**Kick-off: floor-mounted six-axis industrial robot arm**

Our dealers want an arm for small workshops that handle parts, tend machines, polish and weld. They install and repair what they sell, with hand tools and a workshop crane. We plan 400 arms a year.

What it must do:
- Carry 12 kg, with a reach of 1,555 mm from the column's axis to the wrist centre.
- Take 350 N at the tool face, which is the payload stopped at 3 g.
- Weigh no more than 220 kg without its cabinet.
- Turn at 130°/s or more on the first three axes and 200°/s on the wrist axes.
- Swing ±140° about the column and bend the wrist ±90°.
- Repeat a position within ±0.08 mm.
- Follow ISO 10218-1. It holds its pose when power drops, and running into the end of travel at full speed on the first three axes must not wreck it.
- Keep out polishing dust and splash, to IP54.
- Still know its position after six months without power. Routine upkeep must not lose it.
- Let a dealer lift it, change any motor without taking the links apart, and restore each axis's zero without measuring instruments.

What it must fit:
- Floor: four M16 bolts on a 356 mm circle.
- Tools: eight M6 and one 6 mm dowel on a 72 mm circle, a 40 mm H7 recess 4 mm deep and a 12 mm H7 bore.
- Cabinet: our present one, with 220 V servo supplies and two cables that end in size 10 B connectors.

The arm should cost us under 7,000 dollars to build, without the cabinet.

We have turning, milling, grinding, gear cutting, sheet metal work, welding and assembly in house, and suppliers for forging, moulding, extrusion, castings of all kinds, printing, heat treatment, plating and circuit boards.

---

### What 12 kg at full stretch asks of the shoulder
With the arm level and straight, the tool face lies 1.53 m from the shoulder axis. The payload gives 12 × 9.81 × 1.53 = 180 Nm. I budget the links at 42 kg at 0.28 m, 23 kg at 0.68 m, 16 kg at 1.15 m and 5 kg at 1.42 m, which adds 520 Nm. The shoulder therefore holds about 700 Nm, and 2,100 Nm when everything stops at 3 g. The elbow holds about 220 Nm and sees 650 Nm. These two joints size the arm.

### Link lengths, and a motor at the elbow
The shoulder sits 155 mm ahead of the column and 425 mm up. The lower arm is 670 mm long, and the forearm runs 145 mm above the elbow and 715 mm forward. Reach is 155 + 670 + √(715² + 145²) = 1,555 mm. A shoulder on the column's axis would need 155 mm more arm, and the payload alone would then add 18 Nm.

The elbow motor could sit low and work through a parallel link. At the elbow its 6.6 kg costs only 6.6 × 9.81 × 0.67 = 43 Nm, while the link adds bearings and limits elbow travel. I put the motor at the elbow. The lower arm stands on one side only, so both its reducer seats face the same way and are milled in one clamping. A forked arm would need a second bearing at each joint.

### Iron below, aluminium in front
At 400 a year, sand castings suit the hollow links. Weldments would take more hours each, and die-casting tools would cost too much per arm.

Base, turret and lower arm are ductile iron, for stiffness and strong threads. The lower arm's waist is 130 × 86 mm with 7 mm walls, a section modulus of about 93 cm³. The shoulder's peak of 2,320 Nm gives 25 MPa there, so stiffness and casting set the wall.

Elbow housing, neck, fork and wrist head are A356. In iron, neck and fork would add some 12 kg at 1.15 m, or 135 Nm, and the shoulder would need more than its drive gives continuously. The castings carry 2.5 mm of machining stock and about 1° of draft. The lower arm's open hubs let its core be held and are closed by split covers.

### A column that turns round its cables
A motor on the column's axis would force the harness outside, where it snags. I put it 132 mm to the side. A 32-tooth pinion drives a 100-tooth centre gear, then a hollow cycloidal reducer of 36.75 to 1, about 115 to 1 in all. The harness rises through a 46 mm lined bore. The drive gives 6 × 114.8 × 0.8 = 550 Nm.

The tooth force is only 6 Nm / 0.032 m = 190 N at rated torque. The gears can therefore be 42CrMo4 bought hardened and tempered, hobbed last, without case hardening or tooth grinding. That saves cost. Backlash of 0.1 mm at the 100 mm pitch radius becomes 0.1 / 100 / 36.75 × 1,555 = 0.04 mm at full reach.

### Shoulder and elbow drives
Both have a motor on the axis and a cycloidal reducer of 121 to 1. The shoulder gives 8 × 121 × 0.8 = 775 Nm continuously against 700, and 2,320 Nm at peak against 2,100. The elbow gives 385 Nm against 220, and 1,030 at peak against 650. The 10 Nm motor brakes hold 1,210 Nm at either joint.

The weak joint is aluminium on reducer 3. Sixteen M6 screws go 17 mm deep and pull 10 kN each. On a 146 mm circle they hold 16 × 10,000 × 0.15 × 0.073 = 1,750 Nm by friction, above both motor peak and brake.

### Two motors in the fork, no wires past it
Placing all three wrist motors behind the elbow needs nested shafts and fills the forearm's centre. I keep one 400 W motor there, with a belt to a hollow strain-wave reducer, and put two 200 W motors in the fork. They load the elbow by only 12 Nm.

One drives axis 5 by belt. The other drives a belt, a cross shaft on axis 5 and a mitre gear pair to axis 6, so no wire crosses the last two axes. The controller must correct axis 6 when axis 5 turns. The load of 350 N × 0.133 m, with the head's own weight, asks about 54 Nm of axis 5, which peaks at 74 Nm. A ball bearing carries the head's far side. Its seat and the reducer's are line bored in one holding.

### Running into the end of travel
Each of the first three axes meets a TPU crush pad 1.5° to 2° past its range. The steel stops of axes 1 and 2 sit in slots or a pocket, so their screws carry no shear. At an assumed 60 MPa the shoulder's rear pad, which the arm's lug meets over 25 × 19 mm, takes (25 × 19 − 100) mm² × 60 MPa × 11 mm = 250 J, and its front pad about 270 J. The pads of axes 1 and 3 take about 520 and 160 J. Those of axis 1 are 21 mm thick and can give 16 mm, since 16 mm pads would take only 360 of the 472 J that arm and rotors bring. I estimate the moving arm at 344, 257 and 53 J on axes 1 to 3. A pad is changed after such a hit.

### Wires that twist
The bundle is clamped on both sides of axes 1 to 4 and lies loose in a soft sleeve between. Axis 1 shares its turn over 900 mm, which is 157° / 0.9 m = 174° per metre. The spare length lies on a tray in the base. Axis 4 has only 390 mm, which is 460° per metre and the harshest place.

Two lithium cells feed the encoders through diodes, so one can be changed while the other keeps the count. One cell lasts 2,400 mAh / (6 × 0.04 mA) = 10,000 hours.

### Building and mending
The turret is built with its reducer and cable tube, set on the base and screwed from below. Shoulder reducer, lower arm, elbow and forearm follow outward. The wrist is built on the bench. The harnesses are tested first. The arm's is pulled in through 44 mm ports under split glands, the wrist's through the 27 mm liner of axis 4.

Motors 1 to 3 come off from outside, motor 4 from behind the elbow cover, and the wrist motors from under the side covers. Pins or a 5 mm gauge set every zero. Brackets and motor plates are laser cut, which needs no press tools.

### Check against the brief
The larger pads of axis 2 called for under end of travel are still missing from the model below and hold up its release, as does the open miss under position memory.
- **Payload and reach:** met, 12 kg at 1,555 mm. The shoulder has only about 10% of continuous torque spare.
- **350 N at the tool face:** met on motor torque. The reducers of axes 2, 3 and 5 then see up to 2.1 times their rated torque, which the supplier must confirm. If the payload's centre lies more than about 55 mm ahead of the face, a 3 g stop exceeds axis 5's peak. The manual's load chart therefore allows 12 kg only that far out, and less beyond.
- **Mass:** met, 196 kg.
- **Speed:** met, 148°/s on the first three axes and at least 225°/s at the wrist.
- **Travel:** met, ±157° and ±108°.
- **Repeatability:** to be tested. The column gears use 0.04 mm at full reach.
- **Holding without power:** met while the wrist's belts last, as every motor has a brake: 1,210 Nm against 700 at the shoulder, and about 1.5 × 80 = 120 Nm at each wrist axis against at most 74 in a 3 g stop within the load chart. Those of the wrist act through belts, so a broken belt frees its axis. The manual has dealers check these belts every year and change them every third, with the axis propped first and zeroed afterwards. Whether those checks suffice, or axes 4 to 6 need brakes behind their belts, must be settled before release. ISO 10218-1 as a whole is still to be assessed, together with the cabinet's stop circuit.
- **End of travel:** not met on axis 2 by my sums, and the pads' 60 MPa still needs a crush test. With the rotors' energy, which the gears pass on, I estimate 472 and 383 J on axes 1 and 2. Axis 1's pad takes its share in 11 × 472 / 360 = 14.4 mm of the 16 mm it can give. On axis 3 the rotor adds about (383 − 257) × 6.6 / 11.2 = 74 J, scaled by the motors' masses, and the arm's weight up to 14 J, so the pad's 160 J cover 141 J. On axis 2 the rear pad is about 4% short for the arm alone, and with the rotors both pads bottom out. The front stop can then be changed, but the arm's lug and heel and the rear ear are part of the castings and keep the dent. The arm's weight also pushes on with up to 700 Nm, which is 700 / 0.136 m = 5.1 kN against the rear pad's 22.5 kN. Axis 2 therefore needs 383 J / (22.5 − 5.1) kN = 22 mm of crush. All these sums hold provided that the cabinet cuts the drive at the hit, which is still to be checked. Squeezed no harder than axis 1's, a pad for 22 mm is 22 × 21 / 14.4 = 32 mm thick. On the present width of 20 mm it may fold sideways, and at the front it would move the heel's corner out to √(119² + 32²) = 123 mm, into the front ear that begins at 122 mm. Wider pads, with lug, heel and ears to suit, have to be worked out. They will cost several degrees of travel, which the brief can spare.
- **IP54:** to be tested. Static joints have O-rings or liquid gasket, and cables pass clamping glands.
- **Position memory:** met by calculation for six months without power, as one cell lasts over 400 days. Not met in upkeep, since each change of a wrist belt loses its axis's zero. Belt 4 runs round the wrist's harness, which must be unplugged to change it. The encoders of axes 5 and 6 then lose their cells and their count, so the manual has all three wrist axes zeroed after that change, with pin or gauge. This miss stays open: axes 4 to 6 need absolute encoders behind their belts, with cells on the wrist's side of the plugs, or the brief's authors must allow the zeroing, which they haven't yet.
- **Dealer work:** motor access and zeroing are met, but the arm must be slung before motor 2 or 3 comes off, since the joint's brake goes with it. A forgotten sling would let the arm fall, so the manual and a label on both motors warn of it. Spare motors are sold with the label on. The wrist axes must likewise be propped before motors 4 to 6 come off, which the manual must say too. The four M10 lifting eyes need a proof lift with the arm folded.
- **Floor, tool and cabinet fits:** met on the floor, with four 18 mm holes on 356 mm, and at the tool, with eight M6 and a 6 mm dowel hole on 72 mm, a 40 mm recess 4 mm deep and a 12 mm bore. The base has two size 10 B sockets, but their inserts and pin order have to be compared with the present cabinet's.
- **Harness life:** to be tested, axis 4 first.
- **Cost:** not costed. Suppliers' prices and our own hours have to be added up against the 7,000 dollars before release. Sand castings, unground gears, laser-cut plates and two equal wrist motors serve it.

design.py (build123d, millimetres) builds the pieces and their assembly, and ends with product, the parts list, where each made piece names the folder of its shop programs. Its other words: bodies: what moves as one, the first standing still; joins: how the copies of a body hold; joints: a tree, each at 0 in the pose drawn; couples: gears, screws, belts and cables; order: each copy with the way it comes from, and how far; show: about six seconds of the product at work; stands: false if it is held, hung or bolted down; mounted: what a wall, door or bench holds; yearly: how many are made in a year; spec: the ratings, loads, sizes and flows of such a product; drives: what moves each axis; tools: tool points with their payload; harnesses: wires and cables with their ends, holds and runs, cut to length. Part 1 of 5:

FILE: design.py
"""Six-axis industrial robot arm: 12 kg payload, 1555 mm reach."""
import math
from collections import namedtuple
from functools import cache

from build123d import *


# ---------------------------------------------------------------- axes
SHOULDER_OFFSET, SHOULDER_HEIGHT = 155, 425
ARM_LENGTH, ELBOW_RISE, FOREARM_LENGTH, FLANGE_REACH = 670, 145, 715, 133

# ---------------------------------------------------------------- shop standards
STOCK = 2.5  # machining stock on the castings
DRAFT = 1
LEAD = 0.5  # lead-in chamfer
EDGE_BREAK = 0.3  # on the castings' cut edges that a hand meets; they are drawn square
PLAY = 0.03  # comes off every pilot and shaft that slides into its seat
SPIGOT_PLAY = 0.12  # comes off the spigots that centre the forearm's castings
KEY_PLAY = 0.1  # comes off a stop that is let into its slot
BEARING_GRIP = {"61814": 0.01, "16010": 0.01, "6901": 0.01}  # interference of a pressed ring
FLOAT = 0.3  # end play of the bearing that doesn't locate its shaft
GAP = 0.3  # between the turning and the standing parts of a bought unit
PITCH = {3: 0.5, 4: 0.7, 5: 0.8, 6: 1, 8: 1.25, 10: 1.5, 12: 1.75}
CLEAR = {3: 3.4, 4: 4.5, 5: 5.5, 6: 6.6, 8: 9, 10: 11, 12: 13.5, 16: 18}
CAP_HEAD = {3: (5.5, 2.5), 4: (7, 3), 5: (8.5, 4), 6: (10, 5), 8: (13, 6), 10: (16, 8), 12: (18, 10)}  # ISO 4762: head, key
SUNK_HEAD = 6.72  # ISO 10642 M3
BUTTON_HEAD = (7.6, 2.2)  # ISO 7380 M4
DRILL_POINT = 140
CORD, CORD_ROOM, CORD_DEPTH = 2, 2.7, 1.55  # O-rings and their grooves
DOWEL = {"Link dowel": (6, 12), "Stop dowel": (8, 20)}  # ISO 2338 m6, half in each piece
ZERO_SLOT = 5  # a gauge of this thickness drops into both slots of axis 3, 4 or 6 at its zero

# ---------------------------------------------------------------- base
FOOT_PAD, FOOT_TOP, FOOT_REACH, FOOT_ROOT, FOOT_TIP_W, FOOT_ROOT_W = 4, 19, 200, 130, 62, 100
ANCHOR_CIRCLE, ANCHOR_PIN_SPAN = 356, 46  # four M16 floor bolts, each between a dowel and the thread for a DIN 580 M10 eyebolt
SKIRT_R, SKIRT_TOP_R, SKIRT_WALL, BASE_TOP = 158, 122, 12, 160
BASE_CEILING, BASE_BOLT_SEAT, BASE_PAD_R, BASE_HOLE_R = 138, 134, 108, 50
BOX_END, BOX_W, BOX_TOP, BOX_WALL = 247, 126, 117, 9
BOX_MOUTH = (100, 76)
ZERO_LUG_X, ZERO_LUG, ZERO_PIN_Z = 187, (10, 40, 148), 135
PLATE_W, PLATE_H, PLATE_T, PLATE_Z, PLATE_SCREWS = 124, 100, 6, 64, (112, 84)
SOCKET_Y, SOCKET, SOCKET_FLANGE, SOCKET_SCREWS, SOCKET_CUTOUT = 30, (43, 73, 25), (43, 93, 4), (32, 83), (35, 65)  # size 10 B housing
SOCKET_DEPTH, LEVER_W, HOOD_H, HOOD_TIP = 14, 57, 53, 43
EARTH_BAR, EARTH_BAR_SCREWS, EARTH_BAR_PITCH = (16, 66, 10), 56, 7.5
EARTH_AT, EARTH_STUD_AT = (200, -48, 44), (0, 146, 45)
GREASE_WAY_D, GREASE_PORT, GREASE_WAY_Z, BASE_PLUG_Y = 5, (72, 75), 147, 121  # from the skirt up through the carrier of reducer 1
TRAY, TRAY_SEAT, TRAY_PCD = (284, 2), 12, 266  # closes the base under the loop of the harness
TRAY_LEDGE = 5
PANEL_AT, PANEL, PANEL_SCREWS, PANEL_WINDOW = (200, 65, 67), (84, 88, 4), (71, 66), (60, 76)  # battery panel
CELL_D, CELL_L, CELL_Y, STRAP, STRAP_SCREWS = 14.5, 50, -9, (46, 20, 2), 36  # the cells lie between the strap's spacers
STRAP_LIP = (28, 18)  # the cells stand on it
STRAP_LIFT, FOAM = 20, (30, 20, 8)  # the strap sits on spacers and squeezes its foam by a third
BOARD, BOARD_Y, BOARD_SCREWS, BOARD_LIFT = (54, 18, 1.6), 26, 46, 5
BASE_STOP, BASE_STOP_SEAT, BASE_STOP_Z, BASE_STOP_SCREWS, STOP_CORNER = (44, 24, 45), 113, 147, 22, 5
BASE_STOP_BOSS = (26, 64)  # behind the slot that holds the stop

# ---------------------------------------------------------------- turret
RIM_R, RIM_BOTTOM, RIM_TOP = 158, 164, 181
RIM_LUG_X, RIM_LUG_Y, RIM_LUG_TOP = -112, 133, 186
DRUM_R, DRUM_TOP, DRUM_CEILING = 135, 266, 250
BOSS_R, BOSS_TOP = 47, 287
TURRET_CAP_T, TURRET_CAP_PILOT, TURRET_CAP_PCD = 6, (70, 5), 84  # shuts the boss round the harness
SEAL_TOP, FIXTURE_ANGLES = 275, (25, 70, 115)
VENT_D, VENT_BOSS_D, POD_VENT = 4, 16, (60, 271)  # grease outlet above the pinion: from its axis, height
BOSS_VENT = (264, 30, 24)  # grease outlet between the upper bearing and the lip seal: height, slope, length
DRUM_PLUG_Y, DRUM_PLUG_Z = 139, 218
MOTOR_1_ANGLE, MOTOR_1_FACE, MOTOR_PAD, POD_R, POD_BOTTOM = -45, 283, 113, 55, 211
POD_ROOM_R, POD_FLOOR = 39, 224
CUP_R, CUP_BORE_R, CUP_MOUTH, CUP_END = 111, 101, -58, 96
MOTOR_2_FACE, CUP_WALL_BACK = -9, 12
CUP_PLUGS, CUP_PLUG_Y, CUP_DRAIN = ((-34, 102), (4, 108)), 24, -142
CUP_PAD, CUP_PAD_AT = (36, 26), (48, 23, 108)
GUSSET_SLOPE, GUSSET_WALL, GUSSET_BACK = 38.5, 16, -56
EAR_T, REAR_WEB_T = 26, 22  # the ears carry the buffers of axis 2
TURRET_EARTH = (62, 70)

# ---------------------------------------------------------------- stops; angles about axes 2 and 3 count from straight up toward the rear
RANGE = {1: (-157, 157), 2: (-105, 75), 3: (-80, 135), 4: (-180, 180), 5: (-108, 108), 6: (-360, 360)}
OVERRUN = {1: 1.5, 2: 2, 3: 2}  # degrees past the range at which a buffer is met, face to face
# The pads are crush pads of polyurethane, 74 Shore D, and are changed after a hit at speed.
DOG_PAD, PAD, ELBOW_PAD, PAD_SCREWS, PAD_GRIP = (28, 32, 21), (28, 20, 16), (24, 20, 12), 12, 2.5
DOG_PAD_R, DOG_PAD_Z = 145, 143
DOG_X, DOG_FOOT, DOG_POCKET, DOG_BOTTOM = 150, (28, 68, 12), 8, 126  # the dog's foot is let into the rim
RIM_HOLES_R, DOG_SCREWS, DOG_SEAT_ARC = 146, 48, 17
EAR_Y, EAR_R, FRONT_EAR_ANGLE = 107, 136, -179  # the front ear stops the lug if the shoulder stop is taken off
SHOULDER_STOP_R, SHOULDER_STOP_ANGLE, SHOULDER_STOP = 106, 72, (30, 50, 32)  # the forward stop of axis 2
SHOULDER_STOP_HOLES_R, SHOULDER_STOP_SCREWS, TENON_W, TENON_H = 112, (52.5, 64.5), 19, 9  # its tenon sits in a slot of the cup
STOP_BOSS, STOP_BOSS_T = ((108, 24), (126, 42, 20), (126, 60, 40), (126, 77, 3), (108, 77)), 36  # round that slot: radius, angle, rounding

# ---------------------------------------------------------------- lower arm
ARM_FACE, ARM_EDGE, ARM_WALL = 120, 10, 7
ARM_HUB_R, ARM_TOP_R, ARM_FLANK_R = 98, 78, 2500
ARM_BACK = ((192, -105), (208, 300), (202, 520), (150, 755))  # y and z along the outer face
ARM_BOLT_SEAT = 125
Hub = namedtuple("Hub", "z boss_r room_r cover_r cover_seat")
SHOULDER_HUB, ELBOW_HUB = Hub(0, 86, 72, 82, 199), Hub(ARM_LENGTH, 66, 54, 64, 181)  # covers
HUB_COVER_T, HUB_COVER_EDGE, HUB_COVER_SPLIT = 4, 5, 0.4
ARM_LUG, ARM_LUG_ARC, ARM_LUG_RISE = (123, 148), 10, 22
ELBOW_STOP_R, ELBOW_STOP_W, ELBOW_STOP_T, ELBOW_STOP_ARC, ELBOW_STOP_SCREWS = 112, 24, 24, (4, 41), (10, 19)
ELBOW_STOP_DOWEL = 26
ELBOW_STOP_SEAT = ARM_FACE - 1
ARM_HEEL = ((78, 0), (119, 0, 2), (113, 22, 4), (70, 39))  # out from axis 2 and back from the face that meets the shoulder stop
HEEL_PIN, HEEL_BACK = (107, 11), 6  # a 6 mm pin goes through the heel into the turret at the zero of axis 2
ARM_MARK, ARM_PLUG = (12, 556), (42, 540)

# ---------------------------------------------------------------- elbow housing, from axis 3
BARREL_R, BARREL_FRONT, ELBOW_BACK, ELBOW_WALL = 83, -140, 88, 8
HOOD_FRONT, HOOD_TOP, HOOD_W, HOOD_CORNER = -68, 128, 122, 12  # the motor room above axis 4
HOOD_PADS, HOOD_PAD = (-49, 69), (22, 50, 9)
DISC_R, DISC_BACK, DISC_FLARE, MOTOR_3_FACE = 92, 63, (106, 60), -3
DISC_WALL_BACK, DISC_ROOM_R, DISC_ROOM_END, DISC_PLUG_Y = 18, 79, 37, 28
ELBOW_FLOOR, LEDGE_X, LEDGE_Y, LEDGE_H = 89, -23, 31, 40
ELBOW_COVER_H, ELBOW_COVER_WALL, ELBOW_COVER_GRIP = 18, 4, 12
ELBOW_COVER_SCREWS = ((50, 117), (75, 5), (42, -63))  # from axis 4
ELBOW_GLAND, COVER_GLAND = (25, 85, 156), (10, -26)
BELT_PORT, ELBOW_EARTH = (-42, 81, 187), (66, 36, 98)  # belt 4 is seen and its tension is measured through the port
BARREL_HOLE_ANGLES = (-30, 30, 90, 150, 210)  # the housing is bolted to the mill by these holes, which reducer 4 covers
STOP_WALL, STOP_WALL_TOP = (100, 118), 116  # the posts at its ends meet the elbow stop
STOP_POST, STOP_POST_R, STOP_POST_CORNER, STOP_POST_BLEND = 42, (92, 126), 4, 8  # the posts outlast the crush pads
STOP_TOE, STOP_TOE_BLEND = 26, 12  # props the post's face at 45 degrees and passes under the elbow stop

# ---------------------------------------------------------------- forearm
RING_T, RING_GAP, RING_SPIGOT_D, SPIGOT_H = 10, 1, 110, 3
NECK_L, NECK_FLANGE_T, NECK_ROOT_R, NECK_TIP_R, NECK_WALL, NECK_PCD, NECK_SCREWS = 218, 25, 62, 53, 7, 144, 16
NECK_GRIP, TAIL_GRIP, SEAT_SLOT = 23, 12, (19, 8.5)
NECK_RIB_T, NECK_RIB_ROOT, NECK_RIB_TIP = 7, 78, 60
TAIL, TAIL_CORNER, TAIL_FLANGE_T, TAIL_SCREW, TAIL_PILOT_D = 122, 18, 14, (38, 53), 70
FORK_R, FORK_SPAN, FORK_SIDE, FORK_GAP, FORK_THROAT = 62, 260, 74, 46, 108
FORK_PADS, FORK_PAD = (128, 222), (14, 54, 5)
PAD_THREADS = 34  # on each pad of hood and fork, for the user's valves and hoses
BAY_SEAT, FORK_EARTH, FORK_EARTH_TURN = -58.5, (258, 44), -40
LIP_R, LIP_TOP, BAY_R, BAY_FLOOR = 58, 87, 52, 60  # the belt bays
FORK_ROOM, FORK_ROOM_X, FORK_WINDOW = (187, 94, 108), 207.5, (186, 73)
TIE_BAR_AT, TIE_BAR_D, TIE_BAR_L = (328, 9), 8, 22  # the harness is tied to it
COVER_H, COVER_WALL, COVER_EDGE, COVER_PLAY, COVER_SCREW_Z, COVER_SCREW_STEP = 23, 4, 8, 0.15, 7, 105

# ---------------------------------------------------------------- wrist, from the wrist centre
HEAD_R, HEAD_SIDE, NOSE, NOSE_W, HEAD_PLUG_SEAT = 58, 44, 70, 84, 51
HEAD_BORE_D, HEAD_FLOOR, NOSE_BORE_D = 56, -21, 44
CENTRING_COLLAR, CENTRING_REACH, CENTRING_GRIP = (18, 2), 8, 0.03  # the pin that centres the head in the bore of reducer 5
HEAD_PIN_R = 51.5  # a 5 mm pin goes through the cheek into the head at the zero of axis 5
CHEEK_PLUG_STEM, CHEEK_PLUG_HEAD = (5.3, 8), (8, 2)  # shuts the pin's hole after zeroing, from the belt bay
NOSE_RING_D, NOSE_RING_T = 82, 11
TRUNNION_FLANGE_D, TRUNNION_FLANGE_T, TRUNNION_PCD, SUPPORT_AT = 76, 5, 66, 58
RETAINER, RETAINER_PCD = (98, 74, 2), 90
SHAFT_START, GEAR_SEAT_D, GEAR_BACK, SHAFT_BEARINGS, HUB_START, SHAFT_END = 11.5, 10, 27, (30, 54), 68, 86
SLEEVE_D = 15.5  # bears on the inner rings only
CARTRIDGE_START, CIRCLIP, CIRCLIP_SLOT = 26, (25.2, 1.2), 1.3  # DIN 472 24 x 1.2
SHAFT_SEAL, SHAFT_SEAL_AT = (15, 26, 7), 60.5
TOOL_D, TOOL_T, TOOL_HUB_D, TOOL_PCD, TOOL_DOWEL_ANGLE = 90, 9, 58, 72, -112.5
TOOL_RECESS, TOOL_BORE = (40, 4), (12, 6)  # both H7, to centre a tool
TOOL_GRIP = 6.5

# ---------------------------------------------------------------- motors
Servo = namedtuple("Servo", "frame flange pilot pilot_h pcd screw shaft collar shoulder length key end_screw")
LARGE = Servo(110, 12, 95, 5, 130, 8, 19, 25, 7, 45, (6, 25), 6)
SMALL = Servo(60, 7, 50, 3, 70, 4, 14, 17, 12, 30, (5, 12), 4)
STACK = {1: 203, 2: 235, 3: 130, 4: 118, 5: 100}  # length of the square body; motor 6 is as motor 5
BRAKE_D, BRAKE_L, ENCODER_D, ENCODER_L = 98, 28, 81, 48
TIE_SCREW_PCD, NAMEPLATE = 98, (56, 44, 0.6)
WARNING_LABEL, LABEL_AT = (60, 40, 0.5), 72  # on motors 2 and 3, before the end of the square body and next to the nameplate
LARGE_SOCKETS = {"power": (-30, 23, 92), "brake": (15, 16, 82), "encoder": (52, 21, 78)}  # behind the body, across, from the axis
SMALL_SOCKETS, SMALL_SOCKET_TOP = {"power": 34, "encoder": 12}, 35.5  # before the motor's end; the wrist motors' leads leave them sideways
SMALL_SOCKET = (14, 18, 6)
MOTOR_PLATE, MOTOR_PLATE_CORNER, MOTOR_PLATE_SCREWS, BELT_TAKE_UP = (64, 96, 5), 14, (24, 84), 7
WRIST_MOTOR_FACE, MOTOR_CORE_R = SHAFT_END - SMALL.length, LARGE.pilot / 2 - STOCK
KEY_DEPTH = {3: (1.8, 1.4), 4: (2.5, 1.8), 5: (3, 2.3), 6: (3.5, 2.8)}  # DIN 6885: in the shaft, in the hub

# ---------------------------------------------------------------- reducers: z from the flange's seat toward the output
Reducer = namedtuple("Reducer", "flange_d flange pcd count screw body_d body out_d out out_pcd out_count out_screw bore")
REDUCER = {
    1: Reducer(250, (0, 22), 233, 14, 10, 208, (-14, 34), 184, (-14, 41), 144, 9, 12, 64),  # hollow cycloidal
    2: Reducer(204, (0, 22), 186, 16, 8, 168, (-20, 34), 152, (-20, 39), 116, 12, 10, 24),  # cycloidal
    3: Reducer(160, (0, 18), 146, 16, 6, 130, (-15, 35), 118, (-15, 40), 84, 9, 10, 24),  # cycloidal
    4: Reducer(147, (0, 11), 132, 12, 5, 115, (-32.5, 22), 97, (2, 25), 72, 12, 5, 45),  # hollow strain wave
    5: Reducer(93, (-8, 0), 82, 8, 4, 72, (-9, 25), 56, (12, 28), 44, 8, 4, 14),  # strain wave
    6: Reducer(79, (0, 10), 71, 8, 4, 62, (-3, 34), 46, (20, 37), 30, 6, 4, 18),  # strain wave
}
REDUCER_1_SEAT, REDUCER_2_SEAT, REDUCER_5_SEAT = 198, 62, -58
CARRIER_PILOT, OUTPUT_PILOT = 3, 2  # how deep the outputs sit in their links
FLEXSPLINE_T = 0.8
HOLLOW_BORE, HOLLOW_END, HOLLOW_END_D, HOLLOW_PCD = 36, -45, 54, 45  # input shaft of reducer 4

# ---------------------------------------------------------------- gears, belts, bearings and tubes
MODULE, WHEEL_TEETH, PINION_TEETH, BACKLASH = 2, 100, 32, 0.05
WHEEL_Z, WHEEL_T, WHEEL_BORE, WHEEL_PCD, WHEEL_WEB, WHEEL_RIM_D = 231, 17, 76, 98, 8, 176
PINION_L, PINION_FACE, PINION_HUB_D, PINION_RECESS_D = 47, 20, 36, 30
INPUT_GEAR, INPUT_GEAR_END = (1.25, 16, 12), 94  # module, teeth, face
MITRE_MODULE, MITRE_TEETH, MITRE_FACE = 1.25, 24, 6
CLAMP_GAP = 0.5  # a shaft ends this far inside the hub that its end screw clamps
BELT_PITCH, BELT_W, BELT_BACK, BELT_LAND = 5, 9, 1.17, 0.57  # HTD 5M
BELT_TOOTH = ((0.6, 1.9), (1.35, 1), (1.6, 0))  # half a tooth: along the belt, below the land
BELT_TEETH = {4: 65, 5: 85, 6: 123}
PULLEY_TEETH, PULLEY_FLANGE_D, PULLEY_HUB, PULLEY_FACE, GROOVE_W, GROOVE_DEPTH = 24, 42, (22, 5.5), 10.5, 3.2, 2.2
HOLLOW_PULLEY_TEETH, HOLLOW_PULLEY_L, HOLLOW_PULLEY_FACE = 38, 37, 12
PULLEY_L = SHAFT_END - HUB_START + CLAMP_GAP
BELT_MIDDLE = (PULLEY_HUB[1] + PULLEY_L) / 2
BEARING = {"61814": (70, 90, 10), "16010": (50, 80, 10), "6901": (12, 24, 6)}
SUN_BOTTOM = 202
TUBE_D, TUBE_BORE, TUBE_FLANGE, TUBE_PCD, TUBE_SEAL = 60, 53, (94, 4), 84, (60, 80, 8)  # cable tube of axis 1
TUBE_TOP, TUBE_LINER_BORE, TUBE_LINER_COLLAR, TUBE_LINER_GRIP = 276, 46, 4, 0.05
LINER_D, LINER_BORE, LINER_L, LINER_FLANGE, LINER_PCD = 33, 27, 123, (56, 3), 46  # cable liner of axis 4
WASHER = {"Pinion washer": (6.6, 28, 3), "Hub washer": (4.3, 17, 1.5), "Gear washer": (4.3, 12, 1), "Slot washer": (4.3, 9, 0.8),
          "Earth washer": (6.4, 12, 1.6), "Output washer": (4.3, 10, 1)}
MESH_SHIM = (10, 16, 0.5)  # DIN 988, chosen to set the mitre gears' backlash

# ---------------------------------------------------------------- cable holders and plugs
BRACKET_T, BRACKET_W, BRACKET_FOOT, BRACKET_H, BRACKET_SCREWS = 4, 30, 30, 80, (14, 21)
TIE_HEIGHT, TIE_SPAN, TIE_SLOT = 60, 18, (9, 4)
PLUG_BRACKET, PLUG_BRACKET_T, PLUG_BRACKET_X, PLUG_BRACKET_SCREWS = (98, 20, 29), 2, 245, (86, 14)  # carries the wrist motors' plugs
PLUG_WINDOW, PLUG_HEIGHT, LEAD_PLUG_Z = {"power": (7.5, 10.5), "encoder": (7.5, 13.5)}, 17, {"power 5": 8, "encoder 5": -8, "power 6": 24, "encoder 6": -24}  # for Micro-Fit 2x3 and 2x4
BRACKET_SEAT = DRUM_TOP + 2
BASE_BRACKET_AT = (107, -45)
ROLL_GLAND = (20, 24, 22, 9.5)  # thread, across flats, height, bore
GLAND_BORE, GLAND_BODY, GLAND_FLANGE, GLAND_SCREWS = {"Turret gland": 17.5, "Trunk gland": 13.5, "Branch gland": 7.5}, (40, 26), (54, 7, 6), 42  # split, with a flange
PORT_D, PORT_BOSS_D = 44, 72  # the harness's plugs pass the ports under the glands
PLUG = {"Screw plug": (8, 1, 12, 8, 4), "Wrist plug": (16, 1.5, 21, 12, 8), "Hub plug": (12, 1.5, 17, 12, 6), "Belt plug": (24, 1.5, 29, 14, 12)}  # DIN 908: thread, pitch, collar, length, key
DRAIN_PLUG = (8, 1, 8, 4)  # DIN 906: thread, pitch, length, key; its taper is left out


# ================================================================ frames and patterns
def at_x(x, way=1, y=0, z=0):
    return Plane((x, y, z), (0, 1, 0), (way, 0, 0)).location


def at_y(y, way=1, x=0, z=0):
    return Plane((x, y, z), (1, 0, 0), (0, way, 0)).location


def at_z(z, way=1, x=0, y=0):
    return Plane((x, y, z), (1, 0, 0), (0, 0, way)).location


def polar(r, angle):
    return r * math.cos(math.radians(angle)), r * math.sin(math.radians(angle))


def circle_of(frame, pcd, count):
    """A bolt circle that straddles the frame's x axis."""
    return [frame * Pos(*polar(pcd / 2, (k + 0.5) * 360 / count)) for k in range(count)]


def corners_of(frame, w, h):
    return [frame * Pos(i * w / 2, j * h / 2) for i, j in ((1, 1), (-1, 1), (-1, -1), (1, -1))]


def pair_of(frame, span):
    return [frame * Pos(i * span / 2, 0) for i in (-1, 1)]


def lifted(places, z):
    return [place * Pos(0, 0, z) for place in places]


def within(frames, places):
    return [frame * place for frame in frames for place in places]


def about(angle, y):
    """Turned about axis 2 or 3: x points out at that angle, y the way it rises."""
    return at_y(y) * Rot(0, 0, angle - 90)


def pad_seat(angle, way, r, y, pad):
    """Where a buffer sits whose face lies on the radius at that angle; way is 1 if it looks the way the angle rises."""
    return about(angle, y) * at_y(-way * pad[2], way, r)


def case_circle(axis, frame):
    return circle_of(frame, REDUCER[axis].pcd, REDUCER[axis].count)


def output_circle(axis, frame):
    return circle_of(frame, REDUCER[axis].out_pcd, REDUCER[axis].out_count)


def pitch_radius(teeth):
    return teeth * BELT_PITCH / (2 * math.pi)


def belt_centres(axis, teeth=PULLEY_TEETH):
    straight = (BELT_TEETH[axis] - (teeth + PULLEY_TEETH) / 2) * BELT_PITCH
    return (straight + math.sqrt(straight**2 - 8 * pitch_radius(teeth - PULLEY_TEETH) ** 2)) / 4


HERE, FLIP = Location(), Rot(180, 0, 0)
SHOULDER = Pos(-SHOULDER_OFFSET, 0, SHOULDER_HEIGHT)
ELBOW = SHOULDER * Pos(0, 0, ARM_LENGTH)
WRIST = ELBOW * Pos(-FOREARM_LENGTH, 0, ELBOW_RISE)

PLATE_FRAME = at_x(BOX_END, z=PLATE_Z)
SOCKET_PLACES = pair_of(at_z(PLATE_T), 2 * SOCKET_Y)
PANEL_FRAME = at_y(PANEL_AT[1], 1, PANEL_AT[0], PANEL_AT[2])
PANEL_INSIDE = PANEL_FRAME * FLIP
BOARD_FRAME = PANEL_INSIDE * Pos(0, BOARD_Y, BOARD_LIFT)
CELL_PLACES = pair_of(PANEL_INSIDE * at_y(CELL_Y - CELL_L / 2, z=CELL_D / 2), CELL_D + 0.5)
STRAP_REACH = CELL_L / 2 + STRAP[2]
STRAP_FRAME = PANEL_INSIDE * Pos(0, CELL_Y - STRAP_REACH, STRAP_LIFT + STRAP[2]) * Rot(0, 180, 0)
BASE_STOP_FRAME = at_x(-BASE_STOP_SEAT, -1, z=BASE_STOP_Z)
EARTH_BAR_FRAME, EARTH_BAR_HOLES = PLATE_FRAME * FLIP, pair_of(Rot(0, 0, 90), EARTH_BAR_SCREWS)
EARTH_PLACE, EARTH_STUD_PLACE, BELT_PORT_PLACE = (at_y(y, 1, x, z) for x, y, z in (EARTH_AT, EARTH_STUD_AT, BELT_PORT))
FORK_EARTH_PLACE = at_y(BAY_SEAT, -1, *FORK_EARTH) * Rot(0, 0, FORK_EARTH_TURN)
GREASE_PORT_PLACE = at_z(BASE_TOP - CARRIER_PILOT, 1, *polar(*GREASE_PORT))
BASE_PLUG_PLACE = at_y(BASE_PLUG_Y, 1, polar(*GREASE_PORT)[0], GREASE_WAY_Z)
TRAY_FRAME, TRAY_HOLES = at_z(TRAY_SEAT, -1), circle_of(HERE, TRAY_PCD, 4)

GEAR_CENTRES = MODULE * (WHEEL_TEETH + PINION_TEETH) / 2
POD = polar(GEAR_CENTRES, MOTOR_1_ANGLE)
OUTPUT_4_X = BARREL_FRONT - RING_GAP - OUTPUT_PILOT
REDUCER_4_SEAT = OUTPUT_4_X + REDUCER[4].out[1]
MOTOR_4_Z = ELBOW_RISE + belt_centres(4, HOLLOW_PULLEY_TEETH)
FORK_END = FOREARM_LENGTH + BARREL_FRONT - RING_GAP - RING_T - NECK_L
SEAT = {
    1: Rot(0, 0, MOTOR_1_ANGLE) * at_z(REDUCER_1_SEAT, -1),
    2: SHOULDER * at_y(REDUCER_2_SEAT),
    3: ELBOW * at_y(DISC_BACK),
    4: ELBOW * at_x(REDUCER_4_SEAT, -1, z=ELBOW_RISE),
    5: WRIST * at_y(REDUCER_5_SEAT),
    6: WRIST * at_x(-NOSE - NOSE_RING_T, -1),
}
OUTPUT = {axis: SEAT[axis] * Pos(0, 0, REDUCER[axis].out[1]) for axis in SEAT}
MOTOR = {  # z along the shaft, x toward the sockets
    1: at_z(MOTOR_1_FACE, -1, *POD) * Rot(0, 0, 90),
    2: SHOULDER * at_y(MOTOR_2_FACE) * Rot(0, 0, 90),
    3: ELBOW * at_y(MOTOR_3_FACE),
    4: ELBOW * at_x(LEDGE_X + MOTOR_PLATE[2], -1, z=MOTOR_4_Z) * Rot(0, 0, 90),
    5: WRIST * at_y(-WRIST_MOTOR_FACE, -1, belt_centres(5)) * Rot(0, 0, 90),
    6: WRIST * at_y(WRIST_MOTOR_FACE, 1, belt_centres(6)) * Rot(0, 0, -90),
}
ROTOR = {axis: MOTOR[axis] * Rot(0, 0, 180 / (PINION_TEETH if axis < 4 else PULLEY_TEETH)) for axis in MOTOR}
PLATE = {4: MOTOR[4] * at_z(MOTOR_PLATE[2], -1), 5: MOTOR[5] * Rot(0, 0, 90), 6: MOTOR[6] * Rot(0, 0, 90)}
RING_FRAME = OUTPUT[4] * Pos(0, 0, -OUTPUT_PILOT)
NECK_FRAME = RING_FRAME * Pos(0, 0, RING_T)
LINER_FRAME = NECK_FRAME * Pos(0, 0, SPIGOT_H)
INPUT_4 = SEAT[4] * Rot(0, 0, -90)
HOLLOW_PULLEY_FRAME = INPUT_4 * at_z(HOLLOW_END, -1)
INPUT_5, CROSS_SHAFT, NOSE_FRAME = WRIST * at_y(0, -1), WRIST * at_y(0), WRIST * at_x(0, -1)
NOSE_SHAFT = NOSE_FRAME * Rot(0, 0, 180 / MITRE_TEETH)
WRIST_SHAFTS = [CROSS_SHAFT, NOSE_SHAFT]
COVER_FRAMES = [at_y(side * FORK_SIDE, side) for side in (-1, 1)]
ELBOW_COVER_FRAME = at_x(ELBOW_BACK, z=ELBOW_RISE)
HUBS = (SHOULDER_HUB, ELBOW_HUB)
HUB_COVER_FRAMES = [at_y(hub.cover_seat, z=hub.z) for hub in HUBS]
ELBOW_GLAND_PLACE = at_y(ELBOW_GLAND[1], 1, ELBOW_GLAND[0], ELBOW_GLAND[2])
GLAND_HOLES = corners_of(HERE, GLAND_SCREWS, GLAND_SCREWS)
TURRET_CAP_FRAME, TURRET_CAP_HOLES = at_z(BOSS_TOP), circle_of(HERE, TURRET_CAP_PCD, 4)

DOG_TOP = RIM_BOTTOM + DOG_POCKET
DOG_FRAME, DOG_HOLES = at_z(DOG_TOP, -1), pair_of(Pos(RIM_HOLES_R, 0) * Rot(0, 0, 90), DOG_SCREWS)
DOG_PADS = [Rot(0, 0, side * (180 - RANGE[1][1] - OVERRUN[1])) * at_y(-side * (BASE_STOP[0] / 2 + DOG_PAD[2]), side, DOG_PAD_R, DOG_TOP - DOG_PAD_Z) for side in (-1, 1)]
EAR_PADS = [SHOULDER * pad_seat(angle, way, EAR_R, EAR_Y, PAD) for angle, way in ((FRONT_EAR_ANGLE, 1), (RANGE[2][1] + OVERRUN[2] + ARM_LUG_ARC, -1))]
STOP_BOSS_FACE = CUP_END - 1
SHOULDER_STOP_SEAT = STOP_BOSS_FACE - TENON_H
SHOULDER_STOP_FRAME = SHOULDER * about(SHOULDER_STOP_ANGLE, SHOULDER_STOP_SEAT)
SHOULDER_STOP_PAD = at_y(0, 1, SHOULDER_STOP_R, EAR_Y - SHOULDER_STOP_SEAT)
SHOULDER_STOP_HOLES = [Pos(*polar(SHOULDER_STOP_HOLES_R, angle - SHOULDER_STOP_ANGLE)) for angle in SHOULDER_STOP_SCREWS]
HEEL_FRAME = about(SHOULDER_STOP_ANGLE - RANGE[2][0] + OVERRUN[2], 0) * Pos(0, PAD[2])
ELBOW_STOP_FRAME = at_y(ELBOW_STOP_SEAT, -1, z=ARM_LENGTH) * Rot(0, 0, -90 - ELBOW_STOP_ARC[1])
ELBOW_PAD_Y = STOP_WALL_TOP - ELBOW_PAD[1] / 2
ELBOW_STOP_PAD = at_y(0, -1, ELBOW_STOP_R, ELBOW_STOP_SEAT - ELBOW_PAD_Y)
*ELBOW_STOP_HOLES, ELBOW_STOP_PIN = (Pos(*polar(ELBOW_STOP_R + 2, ELBOW_STOP_ARC[1] - angle)) for angle in (*ELBOW_STOP_SCREWS, ELBOW_STOP_DOWEL))
STOP_POSTS = [pad_seat(ELBOW_STOP_ARC[1] - 180 - RANGE[3][0] + OVERRUN[3], -1, ELBOW_STOP_R, ELBOW_PAD_Y, ELBOW_PAD),
              pad_seat(ELBOW_STOP_ARC[0] + 180 - RANGE[3][1] - OVERRUN[3], 1, ELBOW_STOP_R, ELBOW_PAD_Y, ELBOW_PAD)]
PAD_PLACES = {"Dog pad": within([DOG_FRAME], DOG_PADS), "Buffer pad": [*EAR_PADS, SHOULDER_STOP_FRAME * SHOULDER_STOP_PAD],
              "Elbow pad": [SHOULDER * ELBOW_STOP_FRAME * ELBOW_STOP_PAD, ELBOW * STOP_POSTS[1]]}
PAD_HOLES = pair_of(HERE, PAD_SCREWS)

BRACKET_HOLES = pair_of(Pos(0, BRACKET_SCREWS[1]), BRACKET_SCREWS[0])
BASE_BRACKET = Rot(0, 0, BASE_BRACKET_AT[1]) * at_z(BASE_BOLT_SEAT, -1, BASE_BRACKET_AT[0]) * Rot(0, 0, 90)
TURRET_BRACKETS = [at_z(BRACKET_SEAT, 1, 18, 100) * Rot(0, 0, -90), at_z(BRACKET_SEAT, 1, -22, -98) * Rot(0, 0, 90)]
PLUG_BRACKET_FRAME = at_y(BAY_SEAT, -1, PLUG_BRACKET_X) * Rot(0, 0, 90)
PLUG_BRACKET_HOLES = pair_of(Pos(0, PLUG_BRACKET_SCREWS[1]), PLUG_BRACKET_SCREWS[0])

DRUM_PLUG_PLACES = [at_y(side * DRUM_PLUG_Y, side, z=DRUM_PLUG_Z) for side in (-1, 1)]
# Axis 1 is greased from the base: first to the drum's plugs, which flushes the reducer, then on through the mesh and the upper bearing to the two vents.
VENT_PLACES = [Pos(*POD) * at_x(POD_VENT[0], z=POD_VENT[1]), Pos(0, TUBE_SEAL[1] / 2, BOSS_VENT[0]) * Rot(BOSS_VENT[1] - 90, 0, 0) * Pos(0, 0, BOSS_VENT[2])]
CUP_PLUG_PLACES = [SHOULDER * at_z(z, 1, x, CUP_PLUG_Y) for x, z in CUP_PLUGS]
CUP_DRAIN_PLACE = SHOULDER * about(CUP_DRAIN, CUP_PLUG_Y) * at_x(CUP_R)
HUB_PLUG_PLACES = [at_y(ARM_BOLT_SEAT, z=hub.z) for hub in HUBS]  # grease goes in here and leaves on the motor's side
TURRET_EARTH_PLACE = at_z(BRACKET_SEAT, 1, *TURRET_EARTH)
ELBOW_EARTH_PLACES = pair_of(at_x(ELBOW_EARTH[0], z=ELBOW_EARTH[2]), 2 * ELBOW_EARTH[1])
ARM_EARTH_PLACE = at_y(ARM_BOLT_SEAT, 1, 0, -30)
ARM_PLUG_PLACE = at_y(ARM_FACE + 1, -1, *ARM_PLUG)
CHEEK_PLUG_PLACE = at_y(-BAY_FLOOR, -1, HEAD_PIN_R)
ELBOW_PLUG_PLACES = [at_x(DISC_R - 4, 1, DISC_PLUG_Y, -10), at_z(3 - DISC_R, -1, 0, DISC_PLUG_Y)]

# ================================================================ machined features
# Holes start on their places and run down z. A recess is cleared from its floor upward, a rebate likewise round an island.
Holes = namedtuple("Holes", "places d depth kind pitch", defaults=("drilled", 0))
Recess = namedtuple("Recess", "places w h corner height lead", defaults=(2 * STOCK, 0))
Rebate = namedtuple("Rebate", "places w h corner height width")


def tapped(places, d, depth, pitch=None):
    return Holes(places, d, depth, "tapped", pitch or PITCH[d])


def clearance(places, screw, depth):
    return Holes(places, CLEAR[screw], depth + 1)


def counterbored(places, screw, depth):
    return Holes(places, CAP_HEAD[screw][0] + 1, depth, "flat")


def dowel_hole(place, name, spare=0):
    """Reamed H7: the pin is pressed home in one piece, and has spare depth in the other."""
    d, length = DOWEL[name]
    return Holes([place], d, length / 2 + spare, "reamed")


def zero_slot(floor, length, height):
    return Recess([floor], length, ZERO_SLOT, ZERO_SLOT / 2, height)


def faced(places, d, height=2 * STOCK):
    return Recess(places, d, d, d / 2, height)


def bored(mouth, d, depth, lead=LEAD):
    return Recess(lifted([mouth], -depth), d, d, d / 2, depth, lead)


def sealed_seat(name, mouth, d, depth):
    """An H7 pilot bore with a step round its mouth for the O-ring."""
    return {f"{name} O-ring step": bored(mouth, d + 2 * CORD_ROOM, CORD_DEPTH, 0), f"{name} pilot": bored(mouth * Pos(0, 0, -CORD_DEPTH), d, depth - CORD_DEPTH)}


def drilled_size(holes):
    """The drill's diameter and the depth of its point."""
    d = {"tapped": round(holes.d - holes.pitch, 1), "reamed": holes.d - 0.2}.get(holes.kind, holes.d)
    run_out = {"tapped": 2 * holes.pitch, "reamed": 1}.get(holes.kind, 0)
    return d, holes.depth + run_out + d / 2 / math.tan(math.radians(DRILL_POINT / 2))


def outline(points, plane=Plane.XZ):
    """A closed outline through points; a third number rounds that corner."""
    with BuildSketch(plane, mode=Mode.PRIVATE) as sketch:
        with BuildLine():
            Polyline(*[p[:2] for p in points], close=True)
        make_face()
        for x, y, radius in [p for p in points if len(p) == 3]:
            fillet(sketch.vertices().sort_by_distance((x, y, 0))[0], radius)
    return sketch.sketch


def chamfered(points):
    """The corners of a turned section; a third number chamfers that corner."""
    corners = []
    for before, p, after in zip(points[-1:] + points, points, points[1:] + points[:1]):
        for q in (before, after)[: len(p) - 1]:
            share = p[2] / math.dist(p[:2], q[:2]) if len(p) == 3 else 0
            corners.append((p[0] + (q[0] - p[0]) * share, p[1] + (q[1] - p[1]) * share))
    return corners


def revolved(points, frame=HERE, mode=Mode.ADD):
    """Revolves the section (r, z) about the frame's z axis."""
    revolve(outline(points).moved(frame), Axis(frame), mode=mode)


def round_bar(d, z0, z1, frame=HERE, mode=Mode.ADD):
    with Locations(frame * Pos(0, 0, (z0 + z1) / 2)):
        Cylinder(d / 2, abs(z1 - z0), mode=mode)


def rounded_block(frame, w, h, corner, height, edge=0, draft=0, mode=Mode.ADD):
    """A block that stands on the frame, with round corners and a rounded top edge."""
    with BuildPart(mode=Mode.PRIVATE) as block:
        with BuildSketch():
            if corner == w / 2:
                Circle(corner)
            elif corner == h / 2:
                SlotOverall(w, h)
            else:
                RectangleRounded(w, h, corner)
        extrude(amount=height, taper=draft)
        if edge:
            fillet(block.edges().group_by(Axis.Z)[-1], edge)
    add(block.part.moved(frame), mode=mode)


def arc_wall(frame, r0, r1, z0, z1, start, end):
    """A wall round the frame's z axis, between two angles."""
    revolve(outline([(r0, z0), (r1, z0, 1), (r1, z1, 1), (r0, z1, 1)]).moved(frame * Rot(0, 0, start)), Axis(frame), end - start)


def cutter(feature):
    """The metal that one machined feature takes away."""
    with BuildPart(mode=Mode.PRIVATE) as cut:
        if isinstance(feature, Rebate):
            w, h, corner, height, width = feature[1:]
            rounded_block(HERE, w + 2 * width, h + 2 * width, corner + width, height + STOCK)
            rounded_block(HERE, w, h, corner, height + STOCK, mode=Mode.SUBTRACT)
        elif isinstance(feature, Recess) and feature.w > 2 * feature.corner:
            rounded_block(HERE, *feature[1:5])
        elif isinstance(feature, Recess):
            r, top, lead = feature.corner, feature.height, feature.lead
            revolved([(0, 0), (r, 0), *([(r, top - lead)] if lead else []), (r + lead, top), (0, top)])
        elif feature.kind == "flat":
            round_bar(feature.d, -feature.depth, 1)
        elif feature.kind == "sunk":
            revolved([(0, 1), (feature.d / 2 + 1, 1), (0, -feature.d / 2)])
        else:
            (d, tip), r = drilled_size(feature), feature.d / 2
            pilot = [(d / 2, -feature.depth), (d / 2, d / 2 / math.tan(math.radians(DRILL_POINT / 2)) - tip)] if d < feature.d else []
            revolved([(0, 1), (r, 1), (r, -feature.depth), *pilot, (0, -tip)])
    return cut.part


def machine(features):
    """Cuts the listed features into the part that is being built, one after the other."""
    for feature in features.values():
        tool = cutter(feature)
        with Locations(*feature.places):
            add(tool, mode=Mode.SUBTRACT)


def blend(part, radius, keep=lambda edge: True):
    """Fillets the inside corners that the last feature made with the rest of the casting."""
    fillet([edge for edge in part.edges(Select.NEW) if keep(edge)], radius)


def keyway(shaft_d, key_w, z0, z1):
    """DIN 6885 keyway in a hub, toward +x."""
    with Locations((0, 0, z0)):
        Box(shaft_d / 2 + KEY_DEPTH[key_w][1], key_w, z1 - z0, align=(Align.MIN, Align.CENTER, Align.MIN), mode=Mode.SUBTRACT)


def key_place(shaft_d, key_w, z):
    return at_x(shaft_d / 2 - KEY_DEPTH[key_w][0], z=z) * Rot(0, 0, 90)


def motor_key_place(size):
    return key_place(size.shaft, size.key[0], (size.shoulder + size.length) / 2)


# ================================================================ base
FEET = [Rot(0, 0, 45 + 90 * k) * Pos(ANCHOR_CIRCLE / 2, 0, FOOT_TOP) for k in range(4)]
FOOT_PIN, FOOT_EYE = pair_of(Rot(0, 0, 90), ANCHOR_PIN_SPAN)
BASE_FEATURES = {
    "foot soles": faced(within(FEET, [at_z(-FOOT_TOP, -1, -10)]), 116),
    "carrier bolt seat": faced([at_z(BASE_BOLT_SEAT, -1)], 2 * BASE_PAD_R + 4),
    "bracket seat": Recess([BASE_BRACKET * Pos(0, BRACKET_FOOT / 2)], BRACKET_W + 8, BRACKET_FOOT + 8, 11),
    "bracket screws": tapped(within([BASE_BRACKET], BRACKET_HOLES), 5, 10),
    "tray seats": faced([TRAY_FRAME], TRAY[0] + 4, TRAY_SEAT),
    "tray screws": tapped(within([TRAY_FRAME], TRAY_HOLES), 4, 9),
    "earth seats": Holes(lifted([EARTH_PLACE, EARTH_STUD_PLACE], 6), 18, 6, "flat"),
    "earth screw": tapped([EARTH_PLACE], 5, 9),
    "earth stud": tapped([EARTH_STUD_PLACE], 6, 13),
    "top face": faced([at_z(BASE_TOP)], 2 * SKIRT_TOP_R + 8),
    "carrier pilot": bored(at_z(BASE_TOP), REDUCER[1].out_d, CARRIER_PILOT),
    "carrier bolts": clearance(output_circle(1, OUTPUT[1] * FLIP), 12, BASE_TOP - BASE_BOLT_SEAT),
    "floor bolt seats": Holes(FEET, 32, 2, "flat"),
    "floor bolts": clearance(FEET, 16, FOOT_TOP),
    "floor dowels": Holes(within(FEET, [FOOT_PIN]), 8, FOOT_TOP + 1, "reamed"),
    "lifting eyes": tapped(within(FEET, [FOOT_EYE]), 10, FOOT_TOP + STOCK + 3),
    "grease port": Holes([GREASE_PORT_PLACE], GREASE_WAY_D, BASE_TOP - CARRIER_PILOT - GREASE_WAY_Z + 1),
    "plug seat": Holes(lifted([BASE_PLUG_PLACE], 7), 14, 7, "flat"),
    "plug": tapped([BASE_PLUG_PLACE], 8, 10, 1),
    "grease way": Holes([BASE_PLUG_PLACE], GREASE_WAY_D, round(BASE_PLUG_Y - polar(*GREASE_PORT)[1]) + 3),
    "plate seat": Recess([PLATE_FRAME * Pos(0, -3)], BOX_W + 24, BOX_TOP + 20, 11),
    "plate screws": tapped(corners_of(PLATE_FRAME, *PLATE_SCREWS), 4, 9),
    "zero pin hole": Holes([at_x(ZERO_LUG_X + ZERO_LUG[0] / 2, z=ZERO_PIN_Z)], 8, ZERO_LUG[0] + 2, "reamed"),
    "panel seat": Recess([PANEL_FRAME], PANEL[0] + 6, PANEL[1] + 6, 11),
    "panel screws": tapped(corners_of(PANEL_FRAME, *PANEL_SCREWS), 4, 8),
    "stop seat": Recess([BASE_STOP_FRAME * Pos(0, -6)], BASE_STOP[0], BASE_STOP[1] + 12, STOP_CORNER, 16),
    "stop screws": tapped(pair_of(BASE_STOP_FRAME, BASE_STOP_SCREWS), 10, 19),
}

@cache
def base_casting():
    with BuildPart() as base:
        revolved([(0, FOOT_PAD), (SKIRT_R, FOOT_PAD), (SKIRT_TOP_R, BASE_TOP + STOCK), (0, BASE_TOP + STOCK)])
        rounded_block(at_z(FOOT_PAD, 1, (BOX_END + 4) / 2), BOX_END + 4, BOX_W, 3, BOX_TOP - FOOT_PAD, 2.5, DRAFT)  # connector box
        blend(base, 14, lambda edge: edge.center().Z > FOOT_PAD + 1)
        foot = [(FOOT_ROOT, -FOOT_ROOT_W / 2), (FOOT_REACH, -FOOT_TIP_W / 2, 8), (FOOT_REACH, FOOT_TIP_W / 2, 8), (FOOT_ROOT, FOOT_ROOT_W / 2)]
        with BuildPart(mode=Mode.PRIVATE) as lug:
            extrude(outline(foot, Plane.XY.offset(FOOT_PAD)), FOOT_TOP - FOOT_PAD, taper=2 * DRAFT)
            fillet(lug.edges().group_by(Axis.Z)[-1], 2)
        with PolarLocations(0, 4, 45) as corners:
            add(lug.part)
        blend(base, 5, lambda edge: edge.center().Z > FOOT_PAD + 1)
        for corner in corners:  # soles
            extrude(outline(foot, Plane(corner * at_z(FOOT_PAD, -1))), FOOT_PAD + STOCK, taper=2 * DRAFT)
        rounded_block(at_z(BOX_TOP - 1, 1, ZERO_LUG_X), ZERO_LUG[0] + 1, ZERO_LUG[1], 4, ZERO_LUG[2] - BOX_TOP, 3, DRAFT)
        blend(base, 3)
        rounded_block(PANEL_FRAME * Pos(0, 0, -8), *PANEL[:2], 5, 8 + STOCK)
        revolved([(0, -STOCK - 1), (SKIRT_R - SKIRT_WALL + 1, -STOCK - 1), (SKIRT_TOP_R - SKIRT_WALL + 6, BASE_CEILING, 4), (BASE_PAD_R + 1, BASE_CEILING, 2),
                  (BASE_PAD_R, BASE_BOLT_SEAT - STOCK), (BASE_HOLE_R + 1, BASE_BOLT_SEAT - STOCK), (BASE_HOLE_R, BASE_TOP + 5), (0, BASE_TOP + 5)], mode=Mode.SUBTRACT)
        rounded_block(at_x(BASE_PAD_R, z=(BOX_TOP + FOOT_PAD) / 2), BOX_W - 2 * BOX_WALL - 2, BOX_TOP - FOOT_PAD - 2 * BOX_WALL, 8, BOX_END - 13 - BASE_PAD_R, 4, mode=Mode.SUBTRACT)
        rounded_block(PLATE_FRAME * Pos(0, 0, -20), *BOX_MOUTH, 6, 30, mode=Mode.SUBTRACT)
        rounded_block(PANEL_FRAME * Pos(0, 0, -20), *PANEL_WINDOW, 5, 30, mode=Mode.SUBTRACT)
        rounded_block(at_z(BASE_CEILING + 1, -1, -BASE_PAD_R), *BASE_STOP_BOSS, 4, BASE_CEILING + 1 - BASE_BOLT_SEAT + STOCK)
        revolved([(0, -8), (8.5, -8), (8, STOCK), (0, STOCK)], EARTH_PLACE)
        ledge, wall = TRAY[0] / 2 - TRAY_LEDGE, SKIRT_R - SKIRT_WALL + 2  # the tray lies on it all round, and shuts the wiring room from below
        revolved([(ledge, TRAY_SEAT - STOCK), (wall, TRAY_SEAT - STOCK), (wall, TRAY_SEAT + 2 * TRAY_LEDGE), (ledge, TRAY_SEAT + TRAY_LEDGE)])
        for angle in range(45, 360, 90):  # bosses for the tray
            rounded_block(Rot(0, 0, angle) * at_z(TRAY_SEAT - STOCK, 1, TRAY_PCD / 2 + 5), 22, 12, 6, 18)
    return base.part


def make_base():
    with BuildPart() as base:
        add(base_casting())
        machine(BASE_FEATURES)
    return base.part


# ================================================================ turret
CUP_AXIS, POD_AXIS = SHOULDER * at_y(0), Pos(*POD)
ZERO_PIN_2 = SHOULDER * HEEL_FRAME * Pos(*HEEL_PIN, CUP_END)
SEAL_MOUTH = DRUM_CEILING + BEARING["61814"][2] + FLOAT
TURRET_FEATURES = {
    "rim face": faced([at_z(RIM_BOTTOM, -1)], 2 * RIM_R + 40),
    "reducer 1 room": bored(at_z(RIM_BOTTOM, -1), REDUCER[1].flange_d + 2, REDUCER_1_SEAT - RIM_BOTTOM),
    **sealed_seat("reducer 1", at_z(REDUCER_1_SEAT, -1), REDUCER[1].body_d, 20),
    "centre bearing seat": bored(at_z(DRUM_CEILING, -1), BEARING["61814"][1], BEARING["61814"][2] + FLOAT),  # H7: bearing 61814 slides in
    "seal seat": bored(at_z(SEAL_MOUTH, -1), TUBE_SEAL[1], SEAL_TOP - SEAL_MOUTH),
    "cap face": faced([TURRET_CAP_FRAME], 2 * BOSS_R + 4),
    "cap pilot": bored(at_z(SEAL_TOP, -1), TURRET_CAP_PILOT[0], BOSS_TOP + STOCK + 1 - SEAL_TOP, 0),
    "cap O-ring step": bored(TURRET_CAP_FRAME, TURRET_CAP_PILOT[0] + 2 * CORD_ROOM, CORD_DEPTH, 0),
    "cap screws": tapped(within([TURRET_CAP_FRAME], TURRET_CAP_HOLES), 4, 7.5),
    "fixture holes": clearance([at_z(RIM_BOTTOM, -1, *polar(RIM_HOLES_R, angle)) for angle in FIXTURE_ANGLES], 8, RIM_TOP - RIM_BOTTOM),
    "reducer 1 screws": tapped(case_circle(1, SEAT[1]), 10, 15),
    "motor 1 face": Recess([MOTOR[1] * FLIP], MOTOR_PAD + 6, MOTOR_PAD + 6, 11),
    **sealed_seat("motor 1", MOTOR[1] * FLIP, LARGE.pilot, LARGE.pilot_h + 1),
    "motor 1 screws": tapped(circle_of(MOTOR[1] * FLIP, LARGE.pcd, 4), 8, 21),
    "bracket seats": Recess(within(TURRET_BRACKETS, [Pos(0, BRACKET_FOOT / 2)]), BRACKET_W + 10, BRACKET_FOOT + 10, 11),
    "bracket screws": tapped(within(TURRET_BRACKETS, BRACKET_HOLES), 5, 10),
    "earth seat": Holes(lifted([TURRET_EARTH_PLACE], STOCK), 18, STOCK, "flat"),
    "earth screw": tapped([TURRET_EARTH_PLACE], 5, 10),
    "dog pocket": Recess([DOG_FRAME * Pos(DOG_X + 4, 0)], DOG_FOOT[0] + 8, DOG_FOOT[1], STOP_CORNER, DOG_POCKET),
    "dog screws": clearance(within([DOG_FRAME], DOG_HOLES), 10, RIM_LUG_TOP - DOG_TOP),
    "dog screw seats": counterbored(lifted(DOG_HOLES, RIM_LUG_TOP), 10, 1),
    "cup plug seats": Holes(lifted(CUP_PLUG_PLACES, 7), 14, 7, "flat"),
    "cup plugs": tapped(CUP_PLUG_PLACES, 8, 14, 1),
    "drain": tapped([CUP_DRAIN_PLACE], 8, 17, 1),
    "pad thread": tapped([SHOULDER * Pos(CUP_PAD_AT)], 10, 14),
    "reducer 2 room": bored(CUP_AXIS * Pos(0, 0, CUP_END), REDUCER[2].flange_d + 2, CUP_END - REDUCER_2_SEAT),
    **sealed_seat("reducer 2", SEAT[2], REDUCER[2].body_d, 27),
    "reducer 2 screws": tapped(case_circle(2, SEAT[2]), 8, 15),
    "motor 2 bore": bored(CUP_AXIS * Pos(0, 0, CUP_WALL_BACK + 1), LARGE.pilot, CUP_WALL_BACK + 1 - MOTOR_2_FACE, 0),
    "motor 2 face": faced([MOTOR[2] * FLIP], 164),
    **sealed_seat("motor 2", MOTOR[2] * FLIP, LARGE.pilot, LARGE.pilot_h + 1),
    "motor 2 screws": tapped(circle_of(MOTOR[2] * FLIP, LARGE.pcd, 4), 8, 15),
    "drum plug seats": faced(DRUM_PLUG_PLACES, 26),
    "drum plugs": tapped(DRUM_PLUG_PLACES, 8, 10, 1),
    "grease ways": Holes(DRUM_PLUG_PLACES, GREASE_WAY_D, 38),
    "vent plugs": tapped(VENT_PLACES, 8, 10, 1),
    "vents": Holes(VENT_PLACES, VENT_D, BOSS_VENT[2] + 2),
    "buffer screws": tapped(within(EAR_PADS, PAD_HOLES), 4, 7),
    "stop slot": Recess([SHOULDER_STOP_FRAME * Pos(SHOULDER_STOP_R, -SHOULDER_STOP[1] / 2)], SHOULDER_STOP[0] + 34, SHOULDER_STOP[1] + KEY_PLAY, 11, TENON_H + 2),
    "stop screws": tapped(within([SHOULDER_STOP_FRAME], SHOULDER_STOP_HOLES), 8, 18),
    "zero pin seat": Holes([ZERO_PIN_2], 10, 2, "flat"),
    "zero pin hole": Holes([ZERO_PIN_2], 6, 10, "reamed"),
}
